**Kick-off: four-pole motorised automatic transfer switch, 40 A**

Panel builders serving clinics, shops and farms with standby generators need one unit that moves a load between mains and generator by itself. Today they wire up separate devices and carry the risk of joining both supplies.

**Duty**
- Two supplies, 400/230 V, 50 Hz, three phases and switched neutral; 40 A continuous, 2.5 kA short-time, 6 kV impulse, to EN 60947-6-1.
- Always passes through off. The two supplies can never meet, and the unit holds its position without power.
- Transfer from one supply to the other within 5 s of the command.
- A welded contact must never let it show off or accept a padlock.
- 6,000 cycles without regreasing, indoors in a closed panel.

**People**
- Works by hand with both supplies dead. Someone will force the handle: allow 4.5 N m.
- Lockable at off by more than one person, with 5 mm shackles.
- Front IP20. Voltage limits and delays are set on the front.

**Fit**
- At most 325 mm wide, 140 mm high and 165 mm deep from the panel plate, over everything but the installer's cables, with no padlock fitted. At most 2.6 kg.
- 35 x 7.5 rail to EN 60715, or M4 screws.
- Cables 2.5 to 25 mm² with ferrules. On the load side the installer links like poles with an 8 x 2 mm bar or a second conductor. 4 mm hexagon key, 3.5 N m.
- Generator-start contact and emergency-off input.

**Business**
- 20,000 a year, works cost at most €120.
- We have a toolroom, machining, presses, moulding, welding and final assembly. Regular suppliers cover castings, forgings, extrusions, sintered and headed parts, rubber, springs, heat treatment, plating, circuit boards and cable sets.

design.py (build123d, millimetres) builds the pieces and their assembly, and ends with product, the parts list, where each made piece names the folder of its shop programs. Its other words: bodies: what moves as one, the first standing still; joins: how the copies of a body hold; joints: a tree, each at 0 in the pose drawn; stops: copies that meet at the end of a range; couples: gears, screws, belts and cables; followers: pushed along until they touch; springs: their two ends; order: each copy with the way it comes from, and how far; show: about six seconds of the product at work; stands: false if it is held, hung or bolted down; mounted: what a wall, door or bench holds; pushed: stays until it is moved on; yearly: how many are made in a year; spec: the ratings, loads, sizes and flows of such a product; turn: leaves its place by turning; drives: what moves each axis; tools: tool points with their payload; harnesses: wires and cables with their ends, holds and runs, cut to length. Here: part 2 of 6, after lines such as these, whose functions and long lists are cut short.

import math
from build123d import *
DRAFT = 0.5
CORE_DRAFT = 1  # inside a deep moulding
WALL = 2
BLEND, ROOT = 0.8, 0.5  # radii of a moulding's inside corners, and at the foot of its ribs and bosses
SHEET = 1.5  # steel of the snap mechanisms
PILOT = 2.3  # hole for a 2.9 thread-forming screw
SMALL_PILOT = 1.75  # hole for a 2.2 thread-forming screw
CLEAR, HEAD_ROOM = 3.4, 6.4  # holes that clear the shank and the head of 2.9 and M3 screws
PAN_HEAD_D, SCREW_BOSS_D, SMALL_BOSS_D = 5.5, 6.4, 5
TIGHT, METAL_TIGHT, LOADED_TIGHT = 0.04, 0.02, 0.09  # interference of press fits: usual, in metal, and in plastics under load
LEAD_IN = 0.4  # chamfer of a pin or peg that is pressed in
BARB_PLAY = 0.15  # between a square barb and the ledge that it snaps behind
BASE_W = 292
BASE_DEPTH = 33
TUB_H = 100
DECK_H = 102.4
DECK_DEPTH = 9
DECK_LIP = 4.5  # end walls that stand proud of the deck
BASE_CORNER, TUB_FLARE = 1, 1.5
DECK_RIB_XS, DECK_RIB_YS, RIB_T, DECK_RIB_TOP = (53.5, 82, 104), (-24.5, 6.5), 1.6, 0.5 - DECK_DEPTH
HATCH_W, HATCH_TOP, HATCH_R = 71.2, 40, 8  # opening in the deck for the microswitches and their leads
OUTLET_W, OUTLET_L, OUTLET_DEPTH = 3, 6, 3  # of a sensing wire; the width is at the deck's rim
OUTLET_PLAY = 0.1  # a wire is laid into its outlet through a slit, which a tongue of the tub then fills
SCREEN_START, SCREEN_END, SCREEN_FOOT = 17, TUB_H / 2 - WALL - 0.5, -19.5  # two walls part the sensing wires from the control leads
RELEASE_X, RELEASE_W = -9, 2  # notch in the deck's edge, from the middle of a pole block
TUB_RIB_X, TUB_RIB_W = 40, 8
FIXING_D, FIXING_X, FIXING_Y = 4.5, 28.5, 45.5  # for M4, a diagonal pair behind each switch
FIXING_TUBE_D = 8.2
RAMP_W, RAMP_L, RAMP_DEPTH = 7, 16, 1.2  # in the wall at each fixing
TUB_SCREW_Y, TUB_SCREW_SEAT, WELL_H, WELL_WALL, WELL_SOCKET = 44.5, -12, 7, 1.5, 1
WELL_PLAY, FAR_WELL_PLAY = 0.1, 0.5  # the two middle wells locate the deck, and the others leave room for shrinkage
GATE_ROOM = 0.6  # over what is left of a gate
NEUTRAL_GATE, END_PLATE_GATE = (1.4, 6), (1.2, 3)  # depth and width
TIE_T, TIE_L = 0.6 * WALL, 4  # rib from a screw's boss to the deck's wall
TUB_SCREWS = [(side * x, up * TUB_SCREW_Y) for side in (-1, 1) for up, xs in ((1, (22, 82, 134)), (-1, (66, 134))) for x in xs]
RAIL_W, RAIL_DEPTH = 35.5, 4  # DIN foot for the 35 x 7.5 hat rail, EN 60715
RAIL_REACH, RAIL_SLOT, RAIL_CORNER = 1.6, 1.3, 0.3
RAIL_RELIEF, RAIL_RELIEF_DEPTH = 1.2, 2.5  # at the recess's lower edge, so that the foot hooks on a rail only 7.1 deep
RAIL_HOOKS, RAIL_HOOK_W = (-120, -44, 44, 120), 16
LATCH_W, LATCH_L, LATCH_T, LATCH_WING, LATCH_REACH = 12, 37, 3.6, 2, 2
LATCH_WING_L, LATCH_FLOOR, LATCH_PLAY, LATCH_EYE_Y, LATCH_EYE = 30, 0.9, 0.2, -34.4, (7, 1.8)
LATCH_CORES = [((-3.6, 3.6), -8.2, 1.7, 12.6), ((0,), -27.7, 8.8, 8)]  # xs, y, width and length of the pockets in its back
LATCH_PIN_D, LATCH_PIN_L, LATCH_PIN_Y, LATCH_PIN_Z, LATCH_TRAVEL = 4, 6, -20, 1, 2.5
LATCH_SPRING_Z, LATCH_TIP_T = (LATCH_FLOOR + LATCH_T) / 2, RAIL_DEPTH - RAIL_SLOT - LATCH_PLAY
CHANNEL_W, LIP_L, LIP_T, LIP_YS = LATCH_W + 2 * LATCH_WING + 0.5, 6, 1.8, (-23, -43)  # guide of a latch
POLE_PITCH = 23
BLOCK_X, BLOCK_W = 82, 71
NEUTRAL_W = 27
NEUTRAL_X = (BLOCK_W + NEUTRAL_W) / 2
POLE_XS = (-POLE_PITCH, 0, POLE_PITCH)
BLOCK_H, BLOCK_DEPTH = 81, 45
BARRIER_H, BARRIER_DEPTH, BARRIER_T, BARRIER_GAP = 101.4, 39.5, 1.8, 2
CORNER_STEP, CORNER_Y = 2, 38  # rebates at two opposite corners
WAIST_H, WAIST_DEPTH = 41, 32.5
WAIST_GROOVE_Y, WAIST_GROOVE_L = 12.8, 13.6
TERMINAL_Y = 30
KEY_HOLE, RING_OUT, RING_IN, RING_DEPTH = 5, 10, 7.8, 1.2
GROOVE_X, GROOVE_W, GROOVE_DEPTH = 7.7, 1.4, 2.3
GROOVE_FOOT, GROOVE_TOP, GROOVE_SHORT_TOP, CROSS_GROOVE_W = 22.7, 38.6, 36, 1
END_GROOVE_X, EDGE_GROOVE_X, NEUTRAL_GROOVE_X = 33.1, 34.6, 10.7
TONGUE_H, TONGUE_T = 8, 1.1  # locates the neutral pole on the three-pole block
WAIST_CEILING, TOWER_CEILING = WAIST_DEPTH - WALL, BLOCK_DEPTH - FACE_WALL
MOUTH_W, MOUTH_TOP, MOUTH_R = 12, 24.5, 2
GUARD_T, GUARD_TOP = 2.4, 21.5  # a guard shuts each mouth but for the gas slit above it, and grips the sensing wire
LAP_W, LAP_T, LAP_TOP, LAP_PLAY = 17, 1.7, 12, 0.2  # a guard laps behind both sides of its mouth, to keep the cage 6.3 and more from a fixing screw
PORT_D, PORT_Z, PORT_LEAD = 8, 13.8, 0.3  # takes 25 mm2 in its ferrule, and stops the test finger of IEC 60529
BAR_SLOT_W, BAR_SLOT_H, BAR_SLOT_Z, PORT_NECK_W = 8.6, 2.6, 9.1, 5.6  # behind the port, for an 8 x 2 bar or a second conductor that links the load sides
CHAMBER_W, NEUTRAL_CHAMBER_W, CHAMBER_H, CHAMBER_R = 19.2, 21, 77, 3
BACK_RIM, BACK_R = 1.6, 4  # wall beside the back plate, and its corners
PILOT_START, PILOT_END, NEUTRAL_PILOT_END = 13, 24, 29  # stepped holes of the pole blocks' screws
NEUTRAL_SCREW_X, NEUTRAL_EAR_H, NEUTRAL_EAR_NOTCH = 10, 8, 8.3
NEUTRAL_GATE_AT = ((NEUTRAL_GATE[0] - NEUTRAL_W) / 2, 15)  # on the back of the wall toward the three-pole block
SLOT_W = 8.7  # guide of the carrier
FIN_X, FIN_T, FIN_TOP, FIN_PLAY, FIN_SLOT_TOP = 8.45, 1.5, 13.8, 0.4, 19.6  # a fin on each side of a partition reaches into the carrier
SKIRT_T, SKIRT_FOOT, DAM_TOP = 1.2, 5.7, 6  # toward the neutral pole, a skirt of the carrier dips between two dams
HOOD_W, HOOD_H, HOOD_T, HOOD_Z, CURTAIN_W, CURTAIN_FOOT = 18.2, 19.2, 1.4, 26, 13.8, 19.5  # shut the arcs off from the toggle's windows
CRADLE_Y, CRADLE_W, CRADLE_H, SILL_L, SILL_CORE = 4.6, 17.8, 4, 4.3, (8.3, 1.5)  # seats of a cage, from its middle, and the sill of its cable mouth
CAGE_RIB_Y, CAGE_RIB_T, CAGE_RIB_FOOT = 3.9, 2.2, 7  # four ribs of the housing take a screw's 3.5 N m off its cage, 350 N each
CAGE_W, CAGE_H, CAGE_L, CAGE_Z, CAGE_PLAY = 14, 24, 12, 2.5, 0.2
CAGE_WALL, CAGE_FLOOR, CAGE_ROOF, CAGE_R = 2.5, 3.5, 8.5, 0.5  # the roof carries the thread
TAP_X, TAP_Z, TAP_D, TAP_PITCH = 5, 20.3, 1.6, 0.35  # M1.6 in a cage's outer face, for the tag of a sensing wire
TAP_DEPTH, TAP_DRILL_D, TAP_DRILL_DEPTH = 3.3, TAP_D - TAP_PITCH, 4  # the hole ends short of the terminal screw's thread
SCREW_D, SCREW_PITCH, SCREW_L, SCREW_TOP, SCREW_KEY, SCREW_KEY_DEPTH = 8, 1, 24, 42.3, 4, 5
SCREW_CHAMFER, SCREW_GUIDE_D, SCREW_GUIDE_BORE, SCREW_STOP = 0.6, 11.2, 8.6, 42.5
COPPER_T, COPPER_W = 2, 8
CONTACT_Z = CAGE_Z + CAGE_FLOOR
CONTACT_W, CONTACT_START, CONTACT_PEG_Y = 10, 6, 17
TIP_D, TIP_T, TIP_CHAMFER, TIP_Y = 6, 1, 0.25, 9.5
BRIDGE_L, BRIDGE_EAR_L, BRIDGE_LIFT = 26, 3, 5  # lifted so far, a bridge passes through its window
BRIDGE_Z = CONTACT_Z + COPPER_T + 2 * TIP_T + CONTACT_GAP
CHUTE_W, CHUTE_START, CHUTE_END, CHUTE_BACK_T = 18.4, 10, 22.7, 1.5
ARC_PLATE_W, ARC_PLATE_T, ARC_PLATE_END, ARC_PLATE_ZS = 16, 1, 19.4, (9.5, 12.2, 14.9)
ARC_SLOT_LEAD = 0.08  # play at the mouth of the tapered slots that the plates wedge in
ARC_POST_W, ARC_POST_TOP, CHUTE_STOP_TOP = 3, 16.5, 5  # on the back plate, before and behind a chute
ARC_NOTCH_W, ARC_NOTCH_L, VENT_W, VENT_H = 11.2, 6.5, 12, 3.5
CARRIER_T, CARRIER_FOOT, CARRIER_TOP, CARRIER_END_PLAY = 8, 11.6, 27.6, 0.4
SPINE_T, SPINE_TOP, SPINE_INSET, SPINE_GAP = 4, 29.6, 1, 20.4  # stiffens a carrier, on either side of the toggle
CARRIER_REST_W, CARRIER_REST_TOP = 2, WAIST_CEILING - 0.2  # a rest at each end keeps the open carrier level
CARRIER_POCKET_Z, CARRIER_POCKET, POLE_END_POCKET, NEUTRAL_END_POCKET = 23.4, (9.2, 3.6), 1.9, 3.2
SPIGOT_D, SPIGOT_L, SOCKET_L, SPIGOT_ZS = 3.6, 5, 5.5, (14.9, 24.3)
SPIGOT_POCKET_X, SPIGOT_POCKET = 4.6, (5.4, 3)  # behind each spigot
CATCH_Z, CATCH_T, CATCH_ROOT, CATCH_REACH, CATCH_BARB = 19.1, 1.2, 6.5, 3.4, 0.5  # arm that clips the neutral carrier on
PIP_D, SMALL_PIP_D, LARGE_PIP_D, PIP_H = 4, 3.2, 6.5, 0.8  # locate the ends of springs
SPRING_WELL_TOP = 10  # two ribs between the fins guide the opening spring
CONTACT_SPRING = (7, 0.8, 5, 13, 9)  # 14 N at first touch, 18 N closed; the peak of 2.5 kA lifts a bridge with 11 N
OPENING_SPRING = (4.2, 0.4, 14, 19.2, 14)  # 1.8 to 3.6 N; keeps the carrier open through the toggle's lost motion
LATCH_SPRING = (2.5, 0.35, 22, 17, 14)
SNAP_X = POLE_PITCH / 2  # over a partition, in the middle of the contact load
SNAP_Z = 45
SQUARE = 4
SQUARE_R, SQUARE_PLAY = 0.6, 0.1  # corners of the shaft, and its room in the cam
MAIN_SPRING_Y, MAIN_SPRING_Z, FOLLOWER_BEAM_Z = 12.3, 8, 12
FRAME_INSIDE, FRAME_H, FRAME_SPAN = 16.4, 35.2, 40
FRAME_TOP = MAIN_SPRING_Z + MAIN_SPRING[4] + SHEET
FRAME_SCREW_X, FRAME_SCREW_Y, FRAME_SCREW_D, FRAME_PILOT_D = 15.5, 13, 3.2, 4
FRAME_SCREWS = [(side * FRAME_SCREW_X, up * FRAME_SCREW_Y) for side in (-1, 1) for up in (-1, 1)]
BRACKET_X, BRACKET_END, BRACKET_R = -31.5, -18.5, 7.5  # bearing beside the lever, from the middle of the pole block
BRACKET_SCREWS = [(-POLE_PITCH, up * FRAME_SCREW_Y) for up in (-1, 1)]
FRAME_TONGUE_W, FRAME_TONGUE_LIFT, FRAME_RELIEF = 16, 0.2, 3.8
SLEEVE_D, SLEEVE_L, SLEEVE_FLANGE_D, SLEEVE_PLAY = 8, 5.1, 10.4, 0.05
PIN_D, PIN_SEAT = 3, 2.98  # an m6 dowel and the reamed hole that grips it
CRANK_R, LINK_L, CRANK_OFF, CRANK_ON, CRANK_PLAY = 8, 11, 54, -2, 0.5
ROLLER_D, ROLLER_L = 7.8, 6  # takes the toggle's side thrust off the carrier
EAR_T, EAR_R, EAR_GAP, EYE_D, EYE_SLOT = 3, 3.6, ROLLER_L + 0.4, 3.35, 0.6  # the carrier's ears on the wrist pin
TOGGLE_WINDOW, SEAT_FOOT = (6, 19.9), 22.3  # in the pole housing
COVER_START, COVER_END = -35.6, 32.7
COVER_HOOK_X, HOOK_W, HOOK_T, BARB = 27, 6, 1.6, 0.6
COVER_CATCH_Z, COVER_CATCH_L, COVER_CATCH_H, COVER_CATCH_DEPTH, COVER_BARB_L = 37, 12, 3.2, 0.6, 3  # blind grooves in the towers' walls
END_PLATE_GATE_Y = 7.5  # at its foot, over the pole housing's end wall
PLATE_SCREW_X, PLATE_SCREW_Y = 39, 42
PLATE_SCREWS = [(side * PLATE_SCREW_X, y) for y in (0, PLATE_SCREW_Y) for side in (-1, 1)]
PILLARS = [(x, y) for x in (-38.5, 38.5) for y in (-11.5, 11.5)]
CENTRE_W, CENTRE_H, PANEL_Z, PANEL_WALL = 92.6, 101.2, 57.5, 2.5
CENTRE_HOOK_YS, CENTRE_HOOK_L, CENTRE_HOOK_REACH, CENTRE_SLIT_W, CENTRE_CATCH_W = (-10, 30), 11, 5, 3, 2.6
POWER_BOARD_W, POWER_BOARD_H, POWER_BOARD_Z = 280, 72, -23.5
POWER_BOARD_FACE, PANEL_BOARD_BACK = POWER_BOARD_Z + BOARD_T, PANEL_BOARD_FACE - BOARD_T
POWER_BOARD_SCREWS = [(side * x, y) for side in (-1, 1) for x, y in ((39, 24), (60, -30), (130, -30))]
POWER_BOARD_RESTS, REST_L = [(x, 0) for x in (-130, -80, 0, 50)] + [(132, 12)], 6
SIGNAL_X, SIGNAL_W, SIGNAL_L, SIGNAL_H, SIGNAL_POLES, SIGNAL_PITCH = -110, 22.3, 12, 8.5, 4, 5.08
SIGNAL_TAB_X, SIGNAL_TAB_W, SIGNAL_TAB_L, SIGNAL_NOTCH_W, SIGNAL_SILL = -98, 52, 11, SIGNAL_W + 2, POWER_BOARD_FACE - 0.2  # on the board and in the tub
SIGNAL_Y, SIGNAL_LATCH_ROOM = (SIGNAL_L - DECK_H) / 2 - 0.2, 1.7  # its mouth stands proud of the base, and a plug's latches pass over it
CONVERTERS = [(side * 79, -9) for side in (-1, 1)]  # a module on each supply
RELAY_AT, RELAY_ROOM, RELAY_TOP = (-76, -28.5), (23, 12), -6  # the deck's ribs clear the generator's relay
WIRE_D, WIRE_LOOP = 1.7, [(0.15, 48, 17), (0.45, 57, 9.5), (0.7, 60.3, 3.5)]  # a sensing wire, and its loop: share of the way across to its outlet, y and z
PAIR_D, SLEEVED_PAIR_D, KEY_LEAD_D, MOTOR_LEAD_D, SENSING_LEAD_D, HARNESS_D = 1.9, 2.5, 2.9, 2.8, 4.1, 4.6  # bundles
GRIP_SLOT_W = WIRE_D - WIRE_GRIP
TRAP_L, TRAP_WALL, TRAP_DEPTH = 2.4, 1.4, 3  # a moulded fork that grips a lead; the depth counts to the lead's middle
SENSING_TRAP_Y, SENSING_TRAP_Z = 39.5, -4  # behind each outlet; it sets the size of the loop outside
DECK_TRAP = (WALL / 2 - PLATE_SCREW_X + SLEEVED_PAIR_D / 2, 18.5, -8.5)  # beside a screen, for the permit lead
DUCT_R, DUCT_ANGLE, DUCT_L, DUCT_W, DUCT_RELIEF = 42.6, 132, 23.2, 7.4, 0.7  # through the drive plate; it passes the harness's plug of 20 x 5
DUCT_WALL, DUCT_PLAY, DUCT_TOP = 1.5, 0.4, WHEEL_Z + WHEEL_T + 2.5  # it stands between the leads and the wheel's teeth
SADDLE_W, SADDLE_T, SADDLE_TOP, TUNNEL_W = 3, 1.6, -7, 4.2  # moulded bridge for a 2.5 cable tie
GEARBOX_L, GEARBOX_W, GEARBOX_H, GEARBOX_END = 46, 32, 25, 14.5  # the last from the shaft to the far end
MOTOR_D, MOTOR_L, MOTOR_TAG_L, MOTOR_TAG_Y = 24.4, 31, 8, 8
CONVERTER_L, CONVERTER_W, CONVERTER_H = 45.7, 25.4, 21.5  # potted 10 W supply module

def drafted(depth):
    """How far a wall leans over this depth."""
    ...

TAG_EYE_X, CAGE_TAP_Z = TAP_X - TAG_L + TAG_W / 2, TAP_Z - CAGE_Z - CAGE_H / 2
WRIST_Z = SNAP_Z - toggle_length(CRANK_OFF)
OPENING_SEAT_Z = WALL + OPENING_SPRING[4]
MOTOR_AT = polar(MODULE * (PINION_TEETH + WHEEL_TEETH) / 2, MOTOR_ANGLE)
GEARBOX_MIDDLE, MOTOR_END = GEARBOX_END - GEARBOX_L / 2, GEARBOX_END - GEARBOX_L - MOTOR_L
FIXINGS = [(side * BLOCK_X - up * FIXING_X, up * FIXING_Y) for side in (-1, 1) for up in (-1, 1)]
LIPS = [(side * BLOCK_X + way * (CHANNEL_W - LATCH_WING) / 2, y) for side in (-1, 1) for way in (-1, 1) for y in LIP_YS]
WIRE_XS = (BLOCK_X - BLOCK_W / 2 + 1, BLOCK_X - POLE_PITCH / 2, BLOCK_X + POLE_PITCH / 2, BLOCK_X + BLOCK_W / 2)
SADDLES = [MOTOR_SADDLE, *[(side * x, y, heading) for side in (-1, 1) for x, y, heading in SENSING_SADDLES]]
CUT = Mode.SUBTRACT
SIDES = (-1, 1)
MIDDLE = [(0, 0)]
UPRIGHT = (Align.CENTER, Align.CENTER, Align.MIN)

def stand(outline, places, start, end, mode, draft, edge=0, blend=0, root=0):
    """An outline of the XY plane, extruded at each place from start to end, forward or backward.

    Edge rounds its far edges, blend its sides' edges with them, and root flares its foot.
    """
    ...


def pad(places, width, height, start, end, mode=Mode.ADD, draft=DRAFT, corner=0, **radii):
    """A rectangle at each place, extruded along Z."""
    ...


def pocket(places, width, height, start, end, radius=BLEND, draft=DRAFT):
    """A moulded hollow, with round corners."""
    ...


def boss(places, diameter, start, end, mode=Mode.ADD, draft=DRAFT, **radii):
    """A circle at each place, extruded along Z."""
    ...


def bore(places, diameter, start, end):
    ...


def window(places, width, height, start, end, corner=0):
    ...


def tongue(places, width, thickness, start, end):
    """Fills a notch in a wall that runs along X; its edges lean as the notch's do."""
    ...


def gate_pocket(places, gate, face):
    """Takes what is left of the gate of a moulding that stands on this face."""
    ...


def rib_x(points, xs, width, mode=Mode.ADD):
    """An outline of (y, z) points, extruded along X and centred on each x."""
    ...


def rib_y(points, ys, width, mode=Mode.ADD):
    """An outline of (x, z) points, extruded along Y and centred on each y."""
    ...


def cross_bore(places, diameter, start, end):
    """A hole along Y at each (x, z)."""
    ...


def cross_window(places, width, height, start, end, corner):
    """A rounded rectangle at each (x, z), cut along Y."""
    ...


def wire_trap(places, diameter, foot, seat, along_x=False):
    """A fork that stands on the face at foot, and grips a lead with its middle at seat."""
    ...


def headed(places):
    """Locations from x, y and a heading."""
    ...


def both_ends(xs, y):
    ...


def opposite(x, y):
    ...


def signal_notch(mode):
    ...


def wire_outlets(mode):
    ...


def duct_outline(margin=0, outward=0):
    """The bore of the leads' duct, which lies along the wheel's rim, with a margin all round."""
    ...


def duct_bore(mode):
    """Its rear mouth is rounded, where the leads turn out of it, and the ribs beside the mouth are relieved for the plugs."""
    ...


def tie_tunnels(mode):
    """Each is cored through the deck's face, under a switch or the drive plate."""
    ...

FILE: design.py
def make_base_tub():
    back, rim, floor = -BASE_DEPTH, -DECK_DEPTH, WALL - BASE_DEPTH
    recess, edge, side = RAIL_DEPTH - BASE_DEPTH, RAIL_W / 2, TUB_H / 2
    hump, channel_l = recess + WALL, side - edge
    channels = [(x, -edge - channel_l / 2) for x in (-BLOCK_X, BLOCK_X)]
    hooks = [(x, edge - RAIL_REACH / 2) for x in RAIL_HOOKS]
    latch_pins = [(x, LATCH_PIN_Y - edge) for x in (-BLOCK_X, BLOCK_X)]
    locating, lean = sorted(TUB_SCREWS, key=lambda place: abs(place[0]))[:2], drafted(rim - floor)
    with BuildSketch() as hollow:  # at the rim, seen from behind; screw wells and fixing tubes share the outer wall
        Rectangle(BASE_W - 2 * WALL, TUB_H - 2 * WALL)
        with Locations(*[(x, -y) for x, y in TUB_SCREWS]):
            Rectangle(HEAD_ROOM + 2 * (WELL_WALL - lean), WELL_H + 2 * (WELL_WALL - lean), mode=CUT)
        with Locations(*[(x, -y) for x, y in FIXINGS]):
            Circle(FIXING_TUBE_D / 2 - lean, mode=CUT)
        fillet([corner for corner in hollow.vertices() if abs(abs(corner.Y) - FIXING_Y) > 0.01], WALL / 2 + lean)
    with BuildPart() as tub:
        pad(MIDDLE, BASE_W, TUB_H + 0.4, rim - TUB_FLARE, back, corner=BASE_CORNER, edge=ROOT)
        for z, height in ((rim - TUB_FLARE, TUB_H + 0.4), (rim, DECK_H)):
            with BuildSketch(Plane.XY.offset(z)):
                RectangleRounded(BASE_W, height, BASE_CORNER)
        loft(ruled=True)
        pad(opposite(TUB_RIB_X, 0), TUB_RIB_W, DECK_H, rim, back)
        stand(hollow.sketch, MIDDLE, rim, floor, CUT, DRAFT, edge=BLEND)
        pad(opposite(TUB_RIB_X, 0), TUB_RIB_W - WALL, DECK_H - 2 * WALL, rim, floor, CUT)
        # Ribs, screw wells and the power board's posts
        pad([(x, 0) for x, _ in POWER_BOARD_SCREWS], RIB_T, TUB_H - 1.5, floor, hump - 1, root=ROOT)
        pad(TUB_SCREWS, HEAD_ROOM, WELL_H, back, TUB_SCREW_SEAT, CUT, corner=BLEND)
        bore(TUB_SCREWS, CLEAR, TUB_SCREW_SEAT, rim)
        bore(locating, SCREW_BOSS_D + WELL_PLAY, rim - WELL_SOCKET, rim)
        bore([place for place in TUB_SCREWS if place not in locating], SCREW_BOSS_D + FAR_WELL_PLAY, rim - WELL_SOCKET, rim)
        boss(POWER_BOARD_SCREWS, SMALL_BOSS_D, floor, POWER_BOARD_Z)
        bore(POWER_BOARD_SCREWS, SMALL_PILOT, floor, POWER_BOARD_Z)
        # DIN foot, EN 60715
        pad(MIDDLE, BASE_W - WALL, RAIL_W + 2 * WALL, floor, hump, edge=WALL, root=ROOT)
        pad([(x, y + 1) for x, y in channels], CHANNEL_W + 2 * WALL, channel_l, floor, hump, root=ROOT)
        pad(POWER_BOARD_RESTS, RIB_T, REST_L, hump, POWER_BOARD_Z, root=ROOT)
        pad(MIDDLE, BASE_W + 2, RAIL_W, back, recess, CUT, draft=0, edge=RAIL_CORNER)
        rib_x([(-edge - RAIL_RELIEF, back), (-edge, back), (-edge, back + RAIL_RELIEF_DEPTH)], [0], BASE_W + 2, CUT)
        window(channels, CHANNEL_W, channel_l + 2, back, recess)
        pad(hooks, RAIL_HOOK_W, RAIL_REACH, back, recess - RAIL_SLOT, draft=0)
        window(hooks, RAIL_HOOK_W, RAIL_REACH, recess - RAIL_SLOT, hump)  # for the steel under the hooks
        pad(LIPS, LATCH_WING, LIP_L, back, back + LIP_T, draft=0)
        window(LIPS, LATCH_WING, LIP_L, recess, hump)
        boss(latch_pins, 2 * LATCH_PIN_D, hump, back + LATCH_PLAY + LATCH_PIN_Z + LATCH_PIN_L)
        bore(latch_pins, LATCH_PIN_D - TIGHT, recess, rim)
        # Fixing holes, with a ramp in the wall at each
        boss(FIXINGS, FIXING_D + 0.4, back, rim, CUT)
        for x, y in FIXINGS:
            up = math.copysign(1, y)
            rib_x([(up * (side - RAMP_DEPTH), back), (up * (side + 0.4), back + RAMP_L), (up * (side + 0.4), back)], [x], RAMP_W, CUT)
        signal_notch(CUT)
        tongue([(way * x, (DECK_H - WALL) / 2) for way in SIDES for x in WIRE_XS], OUTLET_W - 2 * OUTLET_PLAY, WALL - OUTLET_PLAY, rim, -OUTLET_DEPTH)  # tongues under the sensing wires
    return tub.part


def make_base_deck():
    rim, rib_top, inner, end = -DECK_DEPTH, DECK_RIB_TOP, DECK_RIB_XS[0], BASE_W / 2 - 1
    seat_w = 2 * (BLOCK_X + NEUTRAL_X) + NEUTRAL_W + 0.3
    through, closing = [[(side * (BLOCK_X + x0 + x), side * y) for side in SIDES for x0, reach in ((0, POLE_PITCH / 2), (NEUTRAL_X, NEUTRAL_SCREW_X))
                         for x, y in opposite(way * reach, TERMINAL_Y)] for way in (1, -1)]
    motor_start, motor_end = MOTOR_AT[0] + MOTOR_END - MOTOR_TAG_L, MOTOR_AT[0] + GEARBOX_END
    with BuildPart() as saddle:
        pad(MIDDLE, TUNNEL_W + 2 * TRAP_WALL, SADDLE_W, -WALL, SADDLE_TOP, blend=ROOT)
    with BuildPart() as duct:
        stand(duct_outline(DUCT_WALL), MIDDLE, -WALL, DUCT_TOP, Mode.ADD, DRAFT)
        stand(duct_outline(DUCT_WALL, outward=DUCT_W / 2), MIDDLE, -WALL, 0, Mode.ADD, 0)  # fills the hatch's corner
    with BuildPart() as deck:
        pad(MIDDLE, BASE_W, DECK_H, rim, DECK_LIP, corner=BASE_CORNER, edge=ROOT)
        pad(MIDDLE, seat_w, DECK_H + 2, DECK_LIP, 0, CUT)
        pocket(MIDDLE, BASE_W - 2 * WALL, DECK_H - 2 * WALL, rim, -WALL)
        # Ribs that take the contacts' load off the pole blocks, and the drive's torque off its plate
        pad([(side * x, 0) for side in SIDES for x in DECK_RIB_XS], RIB_T, DECK_H - WALL, -WALL, rib_top, root=ROOT)
        pad([(side * (inner + end) / 2, y) for side in SIDES for y in DECK_RIB_YS], end - inner, RIB_T, -WALL, rib_top, root=ROOT)
        pad([(side * PLATE_SCREW_X, (DECK_H - WALL) / 4) for side in SIDES], RIB_T, (DECK_H - WALL) / 2, -WALL, rib_top, root=ROOT)
        pad([(side * (PLATE_SCREW_X + inner) / 2, y) for side in SIDES for y in (0, PLATE_SCREW_Y / 2)], inner - PLATE_SCREW_X, RIB_T, -WALL, rib_top, root=ROOT)
        pad([(0, PLATE_SCREW_Y)], 2 * PLATE_SCREW_X, RIB_T, -WALL, rib_top, root=ROOT)
        pad([(side * PLATE_SCREW_X, (SCREEN_START + SCREEN_END) / 2) for side in SIDES], WALL, SCREEN_END - SCREEN_START, -WALL, SCREEN_FOOT)  # screens of the sensing wires
        pad([(x, math.copysign((DECK_H - WALL - TIE_L) / 2, y)) for x, y in TUB_SCREWS if abs(x) not in DECK_RIB_XS], TIE_T, TIE_L, -WALL, rib_top)
        boss(FIXINGS, FIXING_TUBE_D, -WALL, rim, root=ROOT)
        boss(FIXINGS, FIXING_D + 0.2, rim, 0, CUT)
        boss(TUB_SCREWS, SCREW_BOSS_D, -WALL, rim - WELL_SOCKET)  # they locate in the tub's wells
        boss(PLATE_SCREWS, SCREW_BOSS_D, -WALL, rim)
        bore(TUB_SCREWS, PILOT, rim - WELL_SOCKET, -0.7 * WALL)
        bore(PLATE_SCREWS, PILOT, rim, 0)
        bore(through, CLEAR, -WALL, 0)  # screws of the pole blocks
        bore(through, PAN_HEAD_D + 0.2, rim, -WALL)
        bore(closing + PILLARS, HEAD_ROOM, -WALL - BLEND, 0)
        window([(x, y - HEAD_ROOM / 2) for x, y in PILLARS if y < 0], HEAD_ROOM, HEAD_ROOM, -WALL - BLEND, 0)
        window([((motor_start + motor_end) / 2, MOTOR_AT[1])], motor_end - motor_start + 1.4, GEARBOX_W + 1.4, -WALL, 0, corner=3)
        pad(CONVERTERS, CONVERTER_L + 1.5, CONVERTER_W + 1.5, rim, 0, CUT, corner=1.5)
        pad([RELAY_AT], *RELAY_ROOM, rim, RELAY_TOP, CUT)
        window([(0, (HATCH_TOP + MOTOR_AT[1]) / 2)], HATCH_W, HATCH_TOP - MOTOR_AT[1], -WALL, 0, corner=HATCH_R)
        window([(side * ((CENTRE_W - CENTRE_CATCH_W) / 2 - BARB), y) for side in SIDES for y in CENTRE_HOOK_YS], CENTRE_CATCH_W, HOOK_W + 0.3, -WALL, 0)
        gate_pocket(opposite(BLOCK_X + NEUTRAL_X + NEUTRAL_GATE_AT[0], NEUTRAL_GATE_AT[1]), NEUTRAL_GATE, 0)
        # Tongue that closes the tub's notch above the signal terminal
        tongue([(SIGNAL_X, (WALL - DECK_H) / 2)], SIGNAL_NOTCH_W - 0.4, WALL - 0.2, rim, POWER_BOARD_FACE + SIGNAL_H + SIGNAL_LATCH_ROOM)
        # Duct to the front, saddles for cable ties, and forks that grip the sensing wires and the permit lead
        add([duct.part, *[place * saddle.part for place in headed(SADDLES)]])
        pad([DECK_TRAP[:2]], SLEEVED_PAIR_D + 2 * WALL, TRAP_L + WALL, -WALL, 0, corner=ROOT)
        duct_bore(CUT)
        tie_tunnels(CUT)
        wire_trap([(side * x, SENSING_TRAP_Y) for side in SIDES for x in WIRE_XS], WIRE_D, -WALL, SENSING_TRAP_Z)
        wire_trap([DECK_TRAP[:2]], SLEEVED_PAIR_D, -WALL, DECK_TRAP[2])
        # Outlets of the sensing wires, and a release notch beside each switch
        wire_outlets(CUT)
        window([(side * BLOCK_X + RELEASE_X, DECK_H / 2) for side in SIDES], RELEASE_W, WALL, 0, -WALL)
    return deck.part


def make_rail_latch():
    tip, pin_r = LATCH_TIP_T, LATCH_PIN_D / 2
    seat, shoulder = LATCH_PIN_Y + pin_r + LATCH_SPRING[4], LATCH_PIN_Y + LATCH_TRAVEL + 1.5
    with BuildPart() as latch:
        rib_x([(-LATCH_L, 0), (0, 0), (LATCH_REACH, tip - 0.5), (LATCH_REACH, tip), (0, tip), (0, LATCH_T), (-LATCH_L, LATCH_T)], [0], LATCH_W)
        pad([(0, -LATCH_WING_L / 2)], LATCH_W + 2 * LATCH_WING, LATCH_WING_L, LATCH_T / 2, LATCH_T, draft=0, corner=1)
        for start, end, width in ((LATCH_PIN_Y, seat, LATCH_SPRING[0] + 0.2), (LATCH_PIN_Y - pin_r, shoulder, LATCH_PIN_D + 0.3)):  # spring and stop pin
            pocket([(0, (start + end) / 2)], width, end - start, LATCH_T, LATCH_FLOOR, radius=0.3, draft=0)
        for xs, y, width, length in LATCH_CORES:
            pocket([(x, y) for x in xs], width, length, 0, LATCH_T / 2, ROOT)
        window([(0, LATCH_EYE_Y)], *LATCH_EYE, 0, LATCH_T, corner=BLEND)  # for a screwdriver
    return latch.part


# Pole blocks

def pole_shell(width, poles, chamber_w):
    """What the three-pole and the neutral housing share: towers, barriers, chambers and terminal faces."""
    half = width / 2 - BLOCK_DEPTH * math.tan(math.radians(DRAFT))
    partitions = [x + POLE_PITCH / 2 for x in poles[:-1]]
    lefts = [-half + BARRIER_T] + [x + BARRIER_GAP / 2 + BARRIER_T for x in partitions]
    rights = [x - BARRIER_GAP / 2 - BARRIER_T for x in partitions] + [half - CORNER_STEP - BARRIER_T]
    well_y, well_l, terminals = BARRIER_H / 2, BARRIER_H - BLOCK_H, both_ends(poles, TERMINAL_Y)
    rib_l = (chamber_w - CAGE_W) / 2 + ROOT
    with BuildPart() as chamber:  # open to the back
        pad(MIDDLE, chamber_w, CHAMBER_H, WALL, TOWER_CEILING, corner=CHAMBER_R)
        pad(MIDDLE, 2 * chamber_w, WAIST_H + 2 * WALL, TOWER_CEILING, WAIST_CEILING, CUT)
        fillet([edge for edge in chamber.edges() if edge.center().Z > WAIST_CEILING + 1 or (edge.center().Z > WAIST_CEILING - 1 and abs(edge.center().X) > 1)], BLEND)
    with BuildPart() as shell:
        pad(MIDDLE, width, BARRIER_H, 0, BLOCK_DEPTH)
        pad(both_ends([0], well_y), width + 2, well_l, BLOCK_DEPTH, BARRIER_DEPTH, CUT)
        for left, right in zip(lefts, rights):
            pad(opposite((left + right) / 2, well_y), right - left, well_l, BLOCK_DEPTH, 0, CUT, corner=1)
        pad(opposite(half, well_y), 2 * CORNER_STEP, 2 * (well_y - CORNER_Y), BLOCK_DEPTH, 0, CUT, corner=BLEND)
        if partitions:
            pad(both_ends(partitions, well_y), BARRIER_GAP, well_l + 1, BLOCK_DEPTH, 0, CUT, corner=BLEND)
        pad(MIDDLE, width + 4, WAIST_H, BLOCK_DEPTH, WAIST_DEPTH, CUT, edge=ROOT)
        window(MIDDLE, width - 2 * BACK_RIM, CHAMBER_H + 0.2, 0, WALL, corner=BACK_R)
        with Locations(*[(x, 0) for x in poles]):
            add(chamber.part, mode=CUT)
        boss(terminals, SCREW_GUIDE_D, TOWER_CEILING, CAGE_Z + CAGE_H + CAGE_PLAY)  # holds the cage down
        boss(terminals, SCREW_GUIDE_BORE, CAGE_Z + CAGE_H, SCREW_STOP, CUT)
        pad(both_ends(poles, CHUTE_START + RIB_T / 2), CURTAIN_W, RIB_T, WAIST_CEILING, CURTAIN_FOOT)
        for y in (TERMINAL_Y - CAGE_RIB_Y, TERMINAL_Y + CAGE_RIB_Y):  # keep the cages from turning
            pad(both_ends([x + way * (CAGE_W + rib_l) / 2 for x in poles for way in SIDES], y), rib_l, CAGE_RIB_T, TOWER_CEILING, CAGE_RIB_FOOT)
        # Cable mouths
        pad(both_ends(poles, BLOCK_H / 2), MOUTH_W, 2 * SILL_L - 0.4, 0, MOUTH_TOP, CUT, edge=MOUTH_R)
        # Terminal faces
        bore(terminals, KEY_HOLE, SCREW_TOP, BLOCK_DEPTH)
        with BuildSketch(Plane.XY.offset(BLOCK_DEPTH)):
            with Locations(*terminals):
                Circle(RING_OUT / 2)
                Circle(RING_IN / 2, mode=CUT)
            with Locations(*both_ends(poles, GROOVE_FOOT + CROSS_GROOVE_W / 2)):
                Rectangle(2 * GROOVE_X, CROSS_GROOVE_W)
        extrude(amount=-RING_DEPTH, mode=CUT)
        face_groove(both_ends([x + way * GROOVE_X for x in poles for way in SIDES], 1), GROOVE_TOP)
    return shell.part


def face_groove(places, top, depth=GROOVE_DEPTH):
    """Upright grooves in the terminal faces; a place is x, and 1 for the upper face or -1 for the lower."""
    pad([(x, up * (GROOVE_FOOT + top) / 2) for x, up in places], GROOVE_W, top - GROOVE_FOOT, BLOCK_DEPTH, BLOCK_DEPTH - depth, CUT)


def stepped_pilot(places, end):
    boss(places, PILOT + 0.1, PILOT_START, end, CUT)
    boss(places, CLEAR - 0.2, WALL, PILOT_START, CUT)

def make_pole_housing():
    partitions = (-POLE_PITCH / 2, POLE_PITCH / 2)
    screws = both_ends(partitions, TERMINAL_Y)
    seats = [(SNAP_X + x, y) for x, y in FRAME_SCREWS] + BRACKET_SCREWS
    shell = pole_shell(BLOCK_W, POLE_XS, CHAMBER_W)
    with BuildPart() as housing:
        add(shell)
        boss(screws, SCREW_BOSS_D + 0.6, TOWER_CEILING, WALL)
        stepped_pilot(screws, PILOT_END)
        for reach, floor in ((GROOVE_FOOT, PILOT_END + WALL), (TERMINAL_Y + SCREW_BOSS_D / 2 + 1, 2 * WALL)):  # the gaps between the poles run on into the partitions
            pad([(x, math.copysign(BARRIER_H / 2, y)) for x, y in screws], BARRIER_GAP, BARRIER_H - 2 * reach, BLOCK_DEPTH, floor, CUT)
        face_groove([(-END_GROOVE_X, -1), (EDGE_GROOVE_X, 1)], GROOVE_SHORT_TOP)
        face_groove(opposite(-EDGE_GROOVE_X, 1), GROOVE_TOP)
        pad(both_ends([BLOCK_W / 2], TERMINAL_Y), 2 * TONGUE_T + 1, TONGUE_H + 1, BLOCK_DEPTH, 0, CUT)
        # Grooves that core the partitions, guide of the carrier, window of the toggle, seats of the mechanism, catches of the cover
        pad(both_ends(partitions, WAIST_GROOVE_Y), RIB_T, WAIST_GROOVE_L, WAIST_DEPTH, WAIST_DEPTH - 3 * RIB_T, CUT)
        pad([(POLE_PITCH / 2, 0)], BLOCK_W, SLOT_W, 0, WAIST_CEILING, CUT)
        window([(SNAP_X + way * (FRAME_INSIDE - TOGGLE_WINDOW[0]) / 2, 0) for way in SIDES], *TOGGLE_WINDOW, WAIST_CEILING - BLEND, WAIST_DEPTH, corner=BLEND)
        window([(SNAP_X, 0)], ROLLER_L, CARRIER_T + 0.3, CARRIER_FOOT, WAIST_DEPTH)
        boss(seats, SCREW_BOSS_D - 0.5, WAIST_CEILING, SEAT_FOOT)
        bore(seats, PILOT, SEAT_FOOT + 1.5, WAIST_DEPTH)
        gate_pocket([(COVER_END + END_PLATE_GATE[0] / 2, END_PLATE_GATE_Y)], END_PLATE_GATE, WAIST_DEPTH)
        with BuildSketch(*[Plane((way * BLOCK_W / 2, 0, COVER_CATCH_Z - COVER_CATCH_H / 2), x_dir=(0, 1, 0), z_dir=(-way, 0, 0)) for way in SIDES]):
            Rectangle(WAIST_H + 2 * COVER_CATCH_DEPTH, COVER_CATCH_H)
        extrude(amount=COVER_CATCH_L, mode=CUT)
    return housing.part


def make_neutral_housing():
    side, cored = NEUTRAL_CHAMBER_W / 2, BLOCK_DEPTH - WAIST_CEILING - 1.5
    screws = both_ends((-NEUTRAL_SCREW_X, NEUTRAL_SCREW_X), TERMINAL_Y)
    shell = pole_shell(NEUTRAL_W, [0], NEUTRAL_CHAMBER_W)
    with BuildPart() as housing:
        add(shell)
        pad(both_ends([-NEUTRAL_W / 2], TERMINAL_Y), 2 * TONGUE_T, TONGUE_H, 0, BLOCK_DEPTH)
        # Screw columns, which the outer grooves core from the front
        boss(screws, 2 * NEUTRAL_SCREW_X - CAGE_W - CAGE_PLAY, TOWER_CEILING, WALL)
        pad(both_ends((0.5 - CAGE_W / 2, CAGE_W / 2 - 0.5), TERMINAL_Y), 2 * RIB_T, 2 * RIB_T, TOWER_CEILING, CAGE_Z + CAGE_H + CAGE_PLAY)
        pad(both_ends((0.8 - side, side - 0.8), (WAIST_H + BLOCK_H) / 4), 2.4, (BLOCK_H - WAIST_H) / 2 - WALL, TOWER_CEILING, WAIST_CEILING)
        stepped_pilot(screws, NEUTRAL_PILOT_END)
        window(both_ends([0], TERMINAL_Y), NEUTRAL_W + 2 * TONGUE_T, NEUTRAL_EAR_NOTCH, 0, WALL)
        face_groove(opposite(-NEUTRAL_GROOVE_X, 1), GROOVE_TOP, cored)
        face_groove(opposite(NEUTRAL_GROOVE_X, 1), GROOVE_SHORT_TOP, cored)
        pad([(side - 1, 0)], 4, SLOT_W + 2 * WALL, WAIST_CEILING, WALL)  # guide of the carrier
        pad([(side - NEUTRAL_W / 2, 0)], NEUTRAL_W, SLOT_W, 0, WAIST_CEILING, CUT)
    return housing.part


def back_plate(width, poles, screw_x, dam, ears=False):
    """Floor of a pole block, with the guards of its mouths. The dam (from x, to x) closes the carrier's slot in the end wall."""
    bed_l = TERMINAL_Y - CAGE_L / 2 - CAGE_PLAY - CONTACT_START
    beds, sills = both_ends(poles, CONTACT_START + bed_l / 2), both_ends(poles, (BLOCK_H - SILL_L) / 2)
    stops, posts = [[x + way * (CHUTE_W - stop_w) / 2 for x in poles for way in SIDES] for stop_w in (WALL, ARC_POST_W)]
    guards, fins = both_ends(poles, (BLOCK_H - GUARD_T) / 2), [(x + FIN_X, 0) for x in poles[:-1]] + [(x - FIN_X, 0) for x in poles[1:]]
    with BuildPart() as plate:
        pad(MIDDLE, width - 2 * BACK_RIM - 0.3, CHAMBER_H - 0.1, 0, WALL, draft=0, corner=BACK_R)
        if ears:
            pad(both_ends([0], TERMINAL_Y), width - 0.2, NEUTRAL_EAR_H, 0, WALL, draft=0)
        pad(beds, CONTACT_W, bed_l, WALL, CONTACT_Z, root=ROOT)
        pocket(beds, CONTACT_W - 2 * WALL, bed_l - 2 * WALL, 0, CONTACT_Z - WALL)
        pad([(x + way * (CONTACT_W - WALL - 0.4) / 2, 0) for x in poles for way in SIDES], RIB_T, 2 * CONTACT_START + 1, WALL, CONTACT_Z - 0.2, root=ROOT)  # ribs under the contact load
        boss(both_ends(poles, CONTACT_PEG_Y), PIN_D + TIGHT, CONTACT_Z, CONTACT_Z + COPPER_T, draft=0)  # locates a contact, which its chute holds down
        pad(sills, MOUTH_W - 0.3, SILL_L, 0, CONTACT_Z)
        pad(guards, MOUTH_W - 0.3, GUARD_T, 0, GUARD_TOP)
        with BuildSketch() as laps:
            RectangleRounded(CHAMBER_W - 2 * LAP_PLAY, CHAMBER_H - 2 * LAP_PLAY, CHAMBER_R - LAP_PLAY)
            Rectangle(LAP_W, CHAMBER_H, mode=Mode.INTERSECT)
            Rectangle(CHAMBER_W, CHAMBER_H - 2 * (LAP_PLAY + LAP_T), mode=CUT)
        stand(laps.sketch, [(x, 0) for x in poles], WALL, LAP_TOP, Mode.ADD, DRAFT)
        pad([place for x in poles for place in ((x + TAG_EYE_X, BLOCK_H / 2), (x - TAG_EYE_X, -BLOCK_H / 2))], GRIP_SLOT_W, 3 * GUARD_T, GUARD_TOP, TAP_Z - WIRE_D / 2, CUT, edge=ROOT)
        with Locations(*[Plane((x, y, PORT_Z), z_dir=(0, y, 0)) for x, y in both_ends(poles, BLOCK_H / 2)]):
            CounterSinkHole(PORT_D / 2, PORT_D / 2 + PORT_LEAD, SILL_L, 90)
        for up in SIDES:
            for z, slot_w in ((BAR_SLOT_Z, BAR_SLOT_W), (BAR_SLOT_Z + BAR_SLOT_H / 2, PORT_NECK_W)):
                cross_window([(x, z) for x in poles], slot_w, BAR_SLOT_H, up * BLOCK_H / 2, up * (BLOCK_H / 2 - SILL_L), ROOT)
        pad(sills, *SILL_CORE, 0, CONTACT_Z - WALL, CUT, corner=ROOT)
        for y in (TERMINAL_Y - CRADLE_Y, TERMINAL_Y + CRADLE_Y):
            pad(both_ends(poles, y), CRADLE_W, BARRIER_T, WALL, CAGE_Z + CRADLE_H)
            window(both_ends(poles, y), CAGE_W + 4 * CAGE_PLAY, WALL, CAGE_Z, CAGE_Z + CRADLE_H)
        pad(both_ends(stops, CHUTE_END + 0.1 + WALL / 2), WALL, WALL, WALL, CHUTE_STOP_TOP, draft=0)  # stops of the chute
        pad(both_ends(posts, CHUTE_START - 0.1 - WALL / 2), ARC_POST_W, WALL, WALL, ARC_POST_TOP)  # keep the arc plates in their slots
        pad([(sum(dam) / 2, 0)], dam[1] - dam[0], SLOT_W - 0.3, 0, DAM_TOP)
        if fins:
            pad(fins, FIN_T, 2 * CHUTE_START - WALL, WALL, FIN_TOP)
            pad(both_ends([SNAP_X], (OPENING_SPRING[0] + FIN_PLAY + TIE_T) / 2), POLE_PITCH - 2 * FIN_X, TIE_T, WALL, SPRING_WELL_TOP)  # well of the opening spring
        bore(both_ends((-screw_x, screw_x), TERMINAL_Y), CLEAR - 0.4, 0, WALL)
    return plate.part


def make_pole_back_plate():
    return back_plate(BLOCK_W, POLE_XS, POLE_PITCH / 2, (POLE_PITCH + CHAMBER_W / 2, BLOCK_W / 2 - SKIRT_T - FIN_PLAY))


def make_neutral_back_plate():
    return back_plate(NEUTRAL_W, [0], NEUTRAL_SCREW_X, (FIN_PLAY - NEUTRAL_W / 2, -NEUTRAL_CHAMBER_W / 2), ears=True)


def make_terminal_cage():
    with BuildPart() as cage:
        with BuildSketch(Plane.XZ):
            RectangleRounded(CAGE_W, CAGE_H, CAGE_WALL)
            with Locations((0, (CAGE_FLOOR - CAGE_ROOF) / 2)):
                RectangleRounded(CAGE_W - 2 * CAGE_WALL, CAGE_H - CAGE_FLOOR - CAGE_ROOF, CAGE_R, mode=CUT)
        extrude(amount=CAGE_L / 2, both=True)
        bore(MIDDLE, SCREW_D, 0, CAGE_H / 2)  # M8 x 1
        for diameter, depth in ((TAP_D, TAP_DEPTH), (TAP_DRILL_D, TAP_DRILL_DEPTH)):
            cross_bore([(TAP_X, CAGE_TAP_Z)], diameter, CAGE_L / 2, CAGE_L / 2 - depth)
    return cage.part


def make_terminal_screw():
    with BuildPart() as screw:
        boss(MIDDLE, SCREW_D, 0, -SCREW_L, draft=0)  # M8 x 1
        chamfer(screw.edges().filter_by(GeomType.CIRCLE), SCREW_CHAMFER)
        with BuildSketch():
            RegularPolygon(SCREW_KEY / 2, 6, major_radius=False)
        extrude(amount=-SCREW_KEY_DEPTH, mode=CUT)
    return screw.part


def make_fixed_contact():
    end, neck = TERMINAL_Y + CAGE_L / 2, CHUTE_END
    with BuildPart() as contact:
        with BuildSketch() as blank:
            with Locations((0, (CONTACT_START + neck) / 2)):
                Rectangle(CONTACT_W, neck - CONTACT_START)
            with Locations((0, (neck + end) / 2)):
                Rectangle(COPPER_W, end - neck)
            corners = blank.vertices().group_by(Axis.Y)
            fillet(corners[0] + corners[-1], 1)
            with Locations((0, CONTACT_PEG_Y)):
                Circle(PIN_D / 2, mode=CUT)
        extrude(amount=COPPER_T)
    return contact.part


def make_contact_tip():
    with BuildPart() as tip:
        Cylinder(TIP_D / 2, TIP_T, align=UPRIGHT)
        chamfer(tip.edges().sort_by(Axis.Z)[-1], TIP_CHAMFER)
    return tip.part


def half_shear(places, face, other_face, diameter=PIP_D):
    """Pushes a pip out of a sheet's face, and leaves a pit in its other face."""
    rise = math.copysign(PIP_H, face - other_face)
    boss(places, diameter, face, face + rise, draft=0)
    bore(places, diameter, other_face, other_face + rise)


def make_contact_bridge():
    with BuildPart() as bridge:
        with BuildSketch():
            RectangleRounded(COPPER_W, BRIDGE_L, 2)
            with Locations(*opposite(0, (CARRIER_T + BRIDGE_EAR_L) / 2 + 0.2)):
                RectangleRounded(CONTACT_W, BRIDGE_EAR_L, 0.5)  # ears on either side of the carrier
        extrude(amount=COPPER_T)
        half_shear(MIDDLE, COPPER_T, 0)
    return bridge.part


def make_arc_chute():
    """Drawn lying on its closed back, which stops the conductor, with Y along the depth. Gas runs along a flue behind the plates, and out over the cage."""
    length, floor, height = CHUTE_END - CHUTE_START, CHUTE_BACK_T, WAIST_DEPTH - 2 * WALL
    middle = [(0, WAIST_DEPTH / 2)]
    with BuildPart() as chute:
        pad(middle, CHUTE_W, height, 0, length, corner=BLEND)
        pad(middle, CHUTE_W - 2 * WALL, WAIST_DEPTH, length, floor, CUT, edge=BLEND)
        window(MIDDLE, CONTACT_W + 2 * ROOT + 0.1, 2 * (CONTACT_Z + COPPER_T), 0, floor, corner=ROOT)  # over the fixed contact
        pad([(0, z + ARC_PLATE_T / 2) for z in ARC_PLATE_ZS], ARC_PLATE_W + 0.3, ARC_PLATE_T + ARC_SLOT_LEAD, length, CHUTE_END - ARC_PLATE_END, CUT)
        window([(0, WAIST_CEILING)], VENT_W, 2 * VENT_H, 0, floor, corner=BLEND)
    return chute.part


def make_arc_plate():
    length, notch = ARC_PLATE_END - CHUTE_START, ARC_NOTCH_W / 2
    with BuildPart() as plate:
        with BuildSketch() as blank:
            with Locations((0, length / 2)):
                Rectangle(ARC_PLATE_W, length)
            Polygon((notch, 0), (notch, ARC_NOTCH_L / 2), (0, ARC_NOTCH_L), (-notch, ARC_NOTCH_L / 2), (-notch, 0), align=None, mode=CUT)
            fillet(blank.vertices(), 0.5)
        extrude(amount=ARC_PLATE_T)
    return plate.part


def carrier_pockets(places, width, height):
    """Cores a carrier from both sides, at each (x, z)."""
    for way in SIDES:
        cross_window(places, width, height, way * CARRIER_T / 2, way * WALL / 2, BLEND)


def carrier_bar(start, end, poles, free_end, cored, spines):
    """A bar with a stepped window for each bridge, cored so far from its free end. Each spine runs from x to x."""
    spring_top, side = BRIDGE_Z + COPPER_T + CONTACT_SPRING[4], CARRIER_T / 2
    pad([((start + end) / 2, 0)], end - start, CARRIER_T, CARRIER_FOOT, CARRIER_TOP, draft=0)
    for left, right in spines:
        pad([((left + right) / 2, 0)], right - left, SPINE_T, CARRIER_TOP, SPINE_TOP, draft=0)
    pad([(free_end - math.copysign(SPINE_INSET + CARRIER_REST_W / 2, free_end), 0)], CARRIER_REST_W, SPINE_T, SPINE_TOP, CARRIER_REST_TOP, draft=0)
    cross_window([(x, (BRIDGE_Z + spring_top) / 2) for x in poles], COPPER_W + 0.5, spring_top - BRIDGE_Z, -side, side, 0.3)
    cross_window([(x, BRIDGE_Z + BRIDGE_LIFT + COPPER_T / 2) for x in poles], CONTACT_W + 0.5, COPPER_T + 0.6, -side, side, ROOT)
    boss([(x, 0) for x in poles], PIP_D + 0.2, spring_top, spring_top - PIP_H, draft=15)
    carrier_pockets([(free_end, (CARRIER_FOOT + CARRIER_TOP) / 2)], 2 * cored, CARRIER_TOP - CARRIER_FOOT - 2 * WALL)


def make_pole_carrier():
    start, end = CARRIER_END_PLAY + GATE_ROOM - POLE_PITCH - CHAMBER_W / 2, BLOCK_W / 2
    mouth, catch, top = CATCH_Z - 0.05, end - CATCH_REACH + BARB_PLAY, CATCH_Z + CATCH_T + CATCH_BARB + 0.2
    with BuildPart() as carrier:
        carrier_bar(start, end, POLE_XS, start, POLE_END_POCKET, [(start + SPINE_INSET, SNAP_X - SPINE_GAP / 2), (SNAP_X + SPINE_GAP / 2, end)])
        carrier_pockets([(way * POLE_PITCH / 2, CARRIER_POCKET_Z) for way in SIDES], *CARRIER_POCKET)
        # Slots for the back plate's fins, the skirt, and a hood under each of the toggle's windows
        cross_window([(way * x, CARRIER_FOOT) for way in SIDES for x in (FIN_X, POLE_PITCH - FIN_X)], FIN_T + 2 * FIN_PLAY, 2 * (FIN_SLOT_TOP - CARRIER_FOOT), -CARRIER_T, CARRIER_T, ROOT)
        pad([(end - SKIRT_T / 2, 0)], SKIRT_T, CARRIER_T, CARRIER_FOOT, SKIRT_FOOT, draft=0)
        with BuildSketch(*[Plane((x, y, HOOD_Z), x_dir=(1, 0, 0), z_dir=(0, y, 0)) for x, y in both_ends(POLE_XS[1:], CARRIER_T / 2)]):
            Rectangle(HOOD_W, HOOD_T)
        extrude(amount=(HOOD_H - CARRIER_T) / 2, taper=CORE_DRAFT)
        window([(SNAP_X, 0)], POLE_PITCH - 2 * FIN_X, CARRIER_T, CARRIER_FOOT, OPENING_SEAT_Z)  # seat of the opening spring
        boss([(SNAP_X, 0)], SMALL_PIP_D, OPENING_SEAT_Z, OPENING_SEAT_Z - 2 * PIP_H, draft=15)
        with BuildSketch(*[Plane.YZ.offset(SNAP_X + x) for x in (-EAR_GAP / 2 - EAR_T, EAR_GAP / 2)]):  # ears of the wrist pin
            with Locations((0, WRIST_Z)):
                Circle(EAR_R)
                Rectangle(2 * EAR_R, WRIST_Z - CARRIER_TOP, align=(Align.CENTER, Align.MAX))
                SlotCenterToCenter(EYE_SLOT, EYE_D, mode=CUT)
        extrude(amount=EAR_T)
        window([(SNAP_X, 0)], EAR_GAP, CARRIER_T, WRIST_Z - ROLLER_D / 2 - 0.5, CARRIER_TOP)
        # Sockets and catch for the neutral carrier
        with BuildSketch(Plane.YZ.offset(end)):
            with Locations(*[(0, z) for z in SPIGOT_ZS]):
                Circle(SPIGOT_D / 2)
        extrude(amount=-SOCKET_L, mode=CUT)
        floor, deep = mouth - CATCH_BARB - 0.2, end - SOCKET_L - 0.2
        rib_y([(end, mouth), (end, top), (deep, top), (deep, floor), (catch, floor), (catch, mouth)], [0], CARRIER_T, CUT)
    return carrier.part


def make_neutral_carrier():
    start, end = -NEUTRAL_W / 2, NEUTRAL_CHAMBER_W / 2 - CARRIER_END_PLAY
    barb, tip, top = start - CATCH_REACH, start - SPIGOT_L - 0.4, CATCH_Z + CATCH_T
    with BuildPart() as carrier:
        carrier_bar(start, end, [0], end, NEUTRAL_END_POCKET, [(start, end - SPINE_INSET)])
        with BuildSketch(Plane.YZ.offset(start)):
            with Locations(*[(0, z) for z in SPIGOT_ZS]):
                Circle((SPIGOT_D + TIGHT) / 2)
        extrude(amount=-SPIGOT_L)
        chamfer(carrier.edges().group_by(Axis.X)[0], LEAD_IN)
        carrier_pockets([(start + SPIGOT_POCKET_X, z) for z in SPIGOT_ZS], *SPIGOT_POCKET)
        cross_window([(start, CATCH_Z - 0.6), (start, top + 0.6)], 2 * CATCH_ROOT, 1.2, -CARRIER_T / 2, CARRIER_T / 2, ROOT)
        rib_y([(start, CATCH_Z), (start, top), (tip, top), (tip, CATCH_Z + 0.3), (barb - 0.5, CATCH_Z - CATCH_BARB), (barb, CATCH_Z - CATCH_BARB), (barb, CATCH_Z)], [0], CARRIER_T)
    return carrier.part


# Snap mechanisms. Their flat pieces are drawn in the plane of their motion, round the snap shaft.

def square_hole(start, end, size, turn=0):
    with BuildSketch(Plane.XY.offset(start)) as outline:
        RectangleRounded(size, size, SQUARE_R + (size - SQUARE) / 2, rotation=turn)
    extrude(outline.sketch, amount=end - start, mode=CUT)


def knee_slot():
    """Its ends stop the knee pin."""
    play = math.degrees(0.1 / CRANK_R)
    with BuildSketch() as slot:
        with BuildLine(mode=Mode.PRIVATE) as swing:
            CenterArc((0, 0), CRANK_R, CRANK_ON + play, CRANK_OFF - CRANK_ON - 2 * play)
        SlotArc(swing.edges()[0], PIN_D + 0.2)
    return slot.sketch


def make_mechanism_frame():
    inside, outside, foot = FRAME_INSIDE / 2, FRAME_INSIDE / 2 + SHEET, WAIST_DEPTH - SNAP_Z
    with BuildPart() as frame:
        with BuildSketch(Plane.XZ) as section:
            half = [(inside, FRAME_TOP - SHEET), (inside, foot), (FRAME_SPAN / 2, foot), (FRAME_SPAN / 2, foot + SHEET), (outside, foot + SHEET), (outside, FRAME_TOP)]
            Polygon(*half, *[(-x, z) for x, z in reversed(half)], align=None)
            for heights, radius in (((foot + SHEET, FRAME_TOP - SHEET), SHEET), ((foot, FRAME_TOP), 2 * SHEET)):
                fillet([v for v in section.vertices() if min(abs(v.Y - z) for z in heights) < 0.01 and inside - 0.01 < abs(v.X) < outside + 0.01], radius)
        extrude(amount=FRAME_H / 2, both=True)
        window(MIDDLE, FRAME_SPAN, FRAME_TONGUE_W + 2 * SHEET, foot, foot + FRAME_RELIEF)
        pad(opposite(inside + SHEET / 2, 0), SHEET, FRAME_TONGUE_W, foot + FRAME_TONGUE_LIFT, foot + FRAME_RELIEF, draft=0)  # the cheeks run on between the feet
        with BuildSketch(Plane((0, 0, 0), x_dir=(0, 0, -1), z_dir=(1, 0, 0))):
            Circle(SLEEVE_D / 2 + SLEEVE_PLAY)
            add(knee_slot())
        extrude(amount=outside, both=True, mode=CUT)
        bore(FRAME_SCREWS, FRAME_SCREW_D, foot, foot + SHEET)
        bore(MIDDLE, FRAME_PILOT_D, FRAME_TOP - SHEET, FRAME_TOP)
        half_shear(opposite(0, MAIN_SPRING_Y), FRAME_TOP - SHEET, FRAME_TOP, LARGE_PIP_D)
    return frame.part


def make_lever_bracket():
    foot, inside = WAIST_DEPTH, BRACKET_X + SHEET
    with BuildPart() as bracket:
        with BuildSketch(Plane.XZ) as section:
            Polygon((BRACKET_X, foot), (BRACKET_END, foot), (BRACKET_END, foot + SHEET), (inside, foot + SHEET), (inside, SNAP_Z + BRACKET_R + 1), (BRACKET_X, SNAP_Z + BRACKET_R + 1), align=None)
            for corner, radius in (((inside, foot + SHEET), SHEET), ((BRACKET_X, foot), 2 * SHEET)):
                fillet(section.vertices().sort_by_distance(corner)[0], radius)
        extrude(amount=FRAME_H / 2, both=True)
        extrude(Plane.YZ * Pos(0, SNAP_Z) * bracket_outline(SNAP_Z - foot), amount=BRACKET_X, dir=(1, 0, 0), mode=Mode.INTERSECT)
        fillet(bracket.edges().filter_by(Axis.Z).group_by(Axis.X)[-1], SHEET)
        bore(BRACKET_SCREWS, FRAME_SCREW_D, foot, foot + SHEET)
    return bracket.part
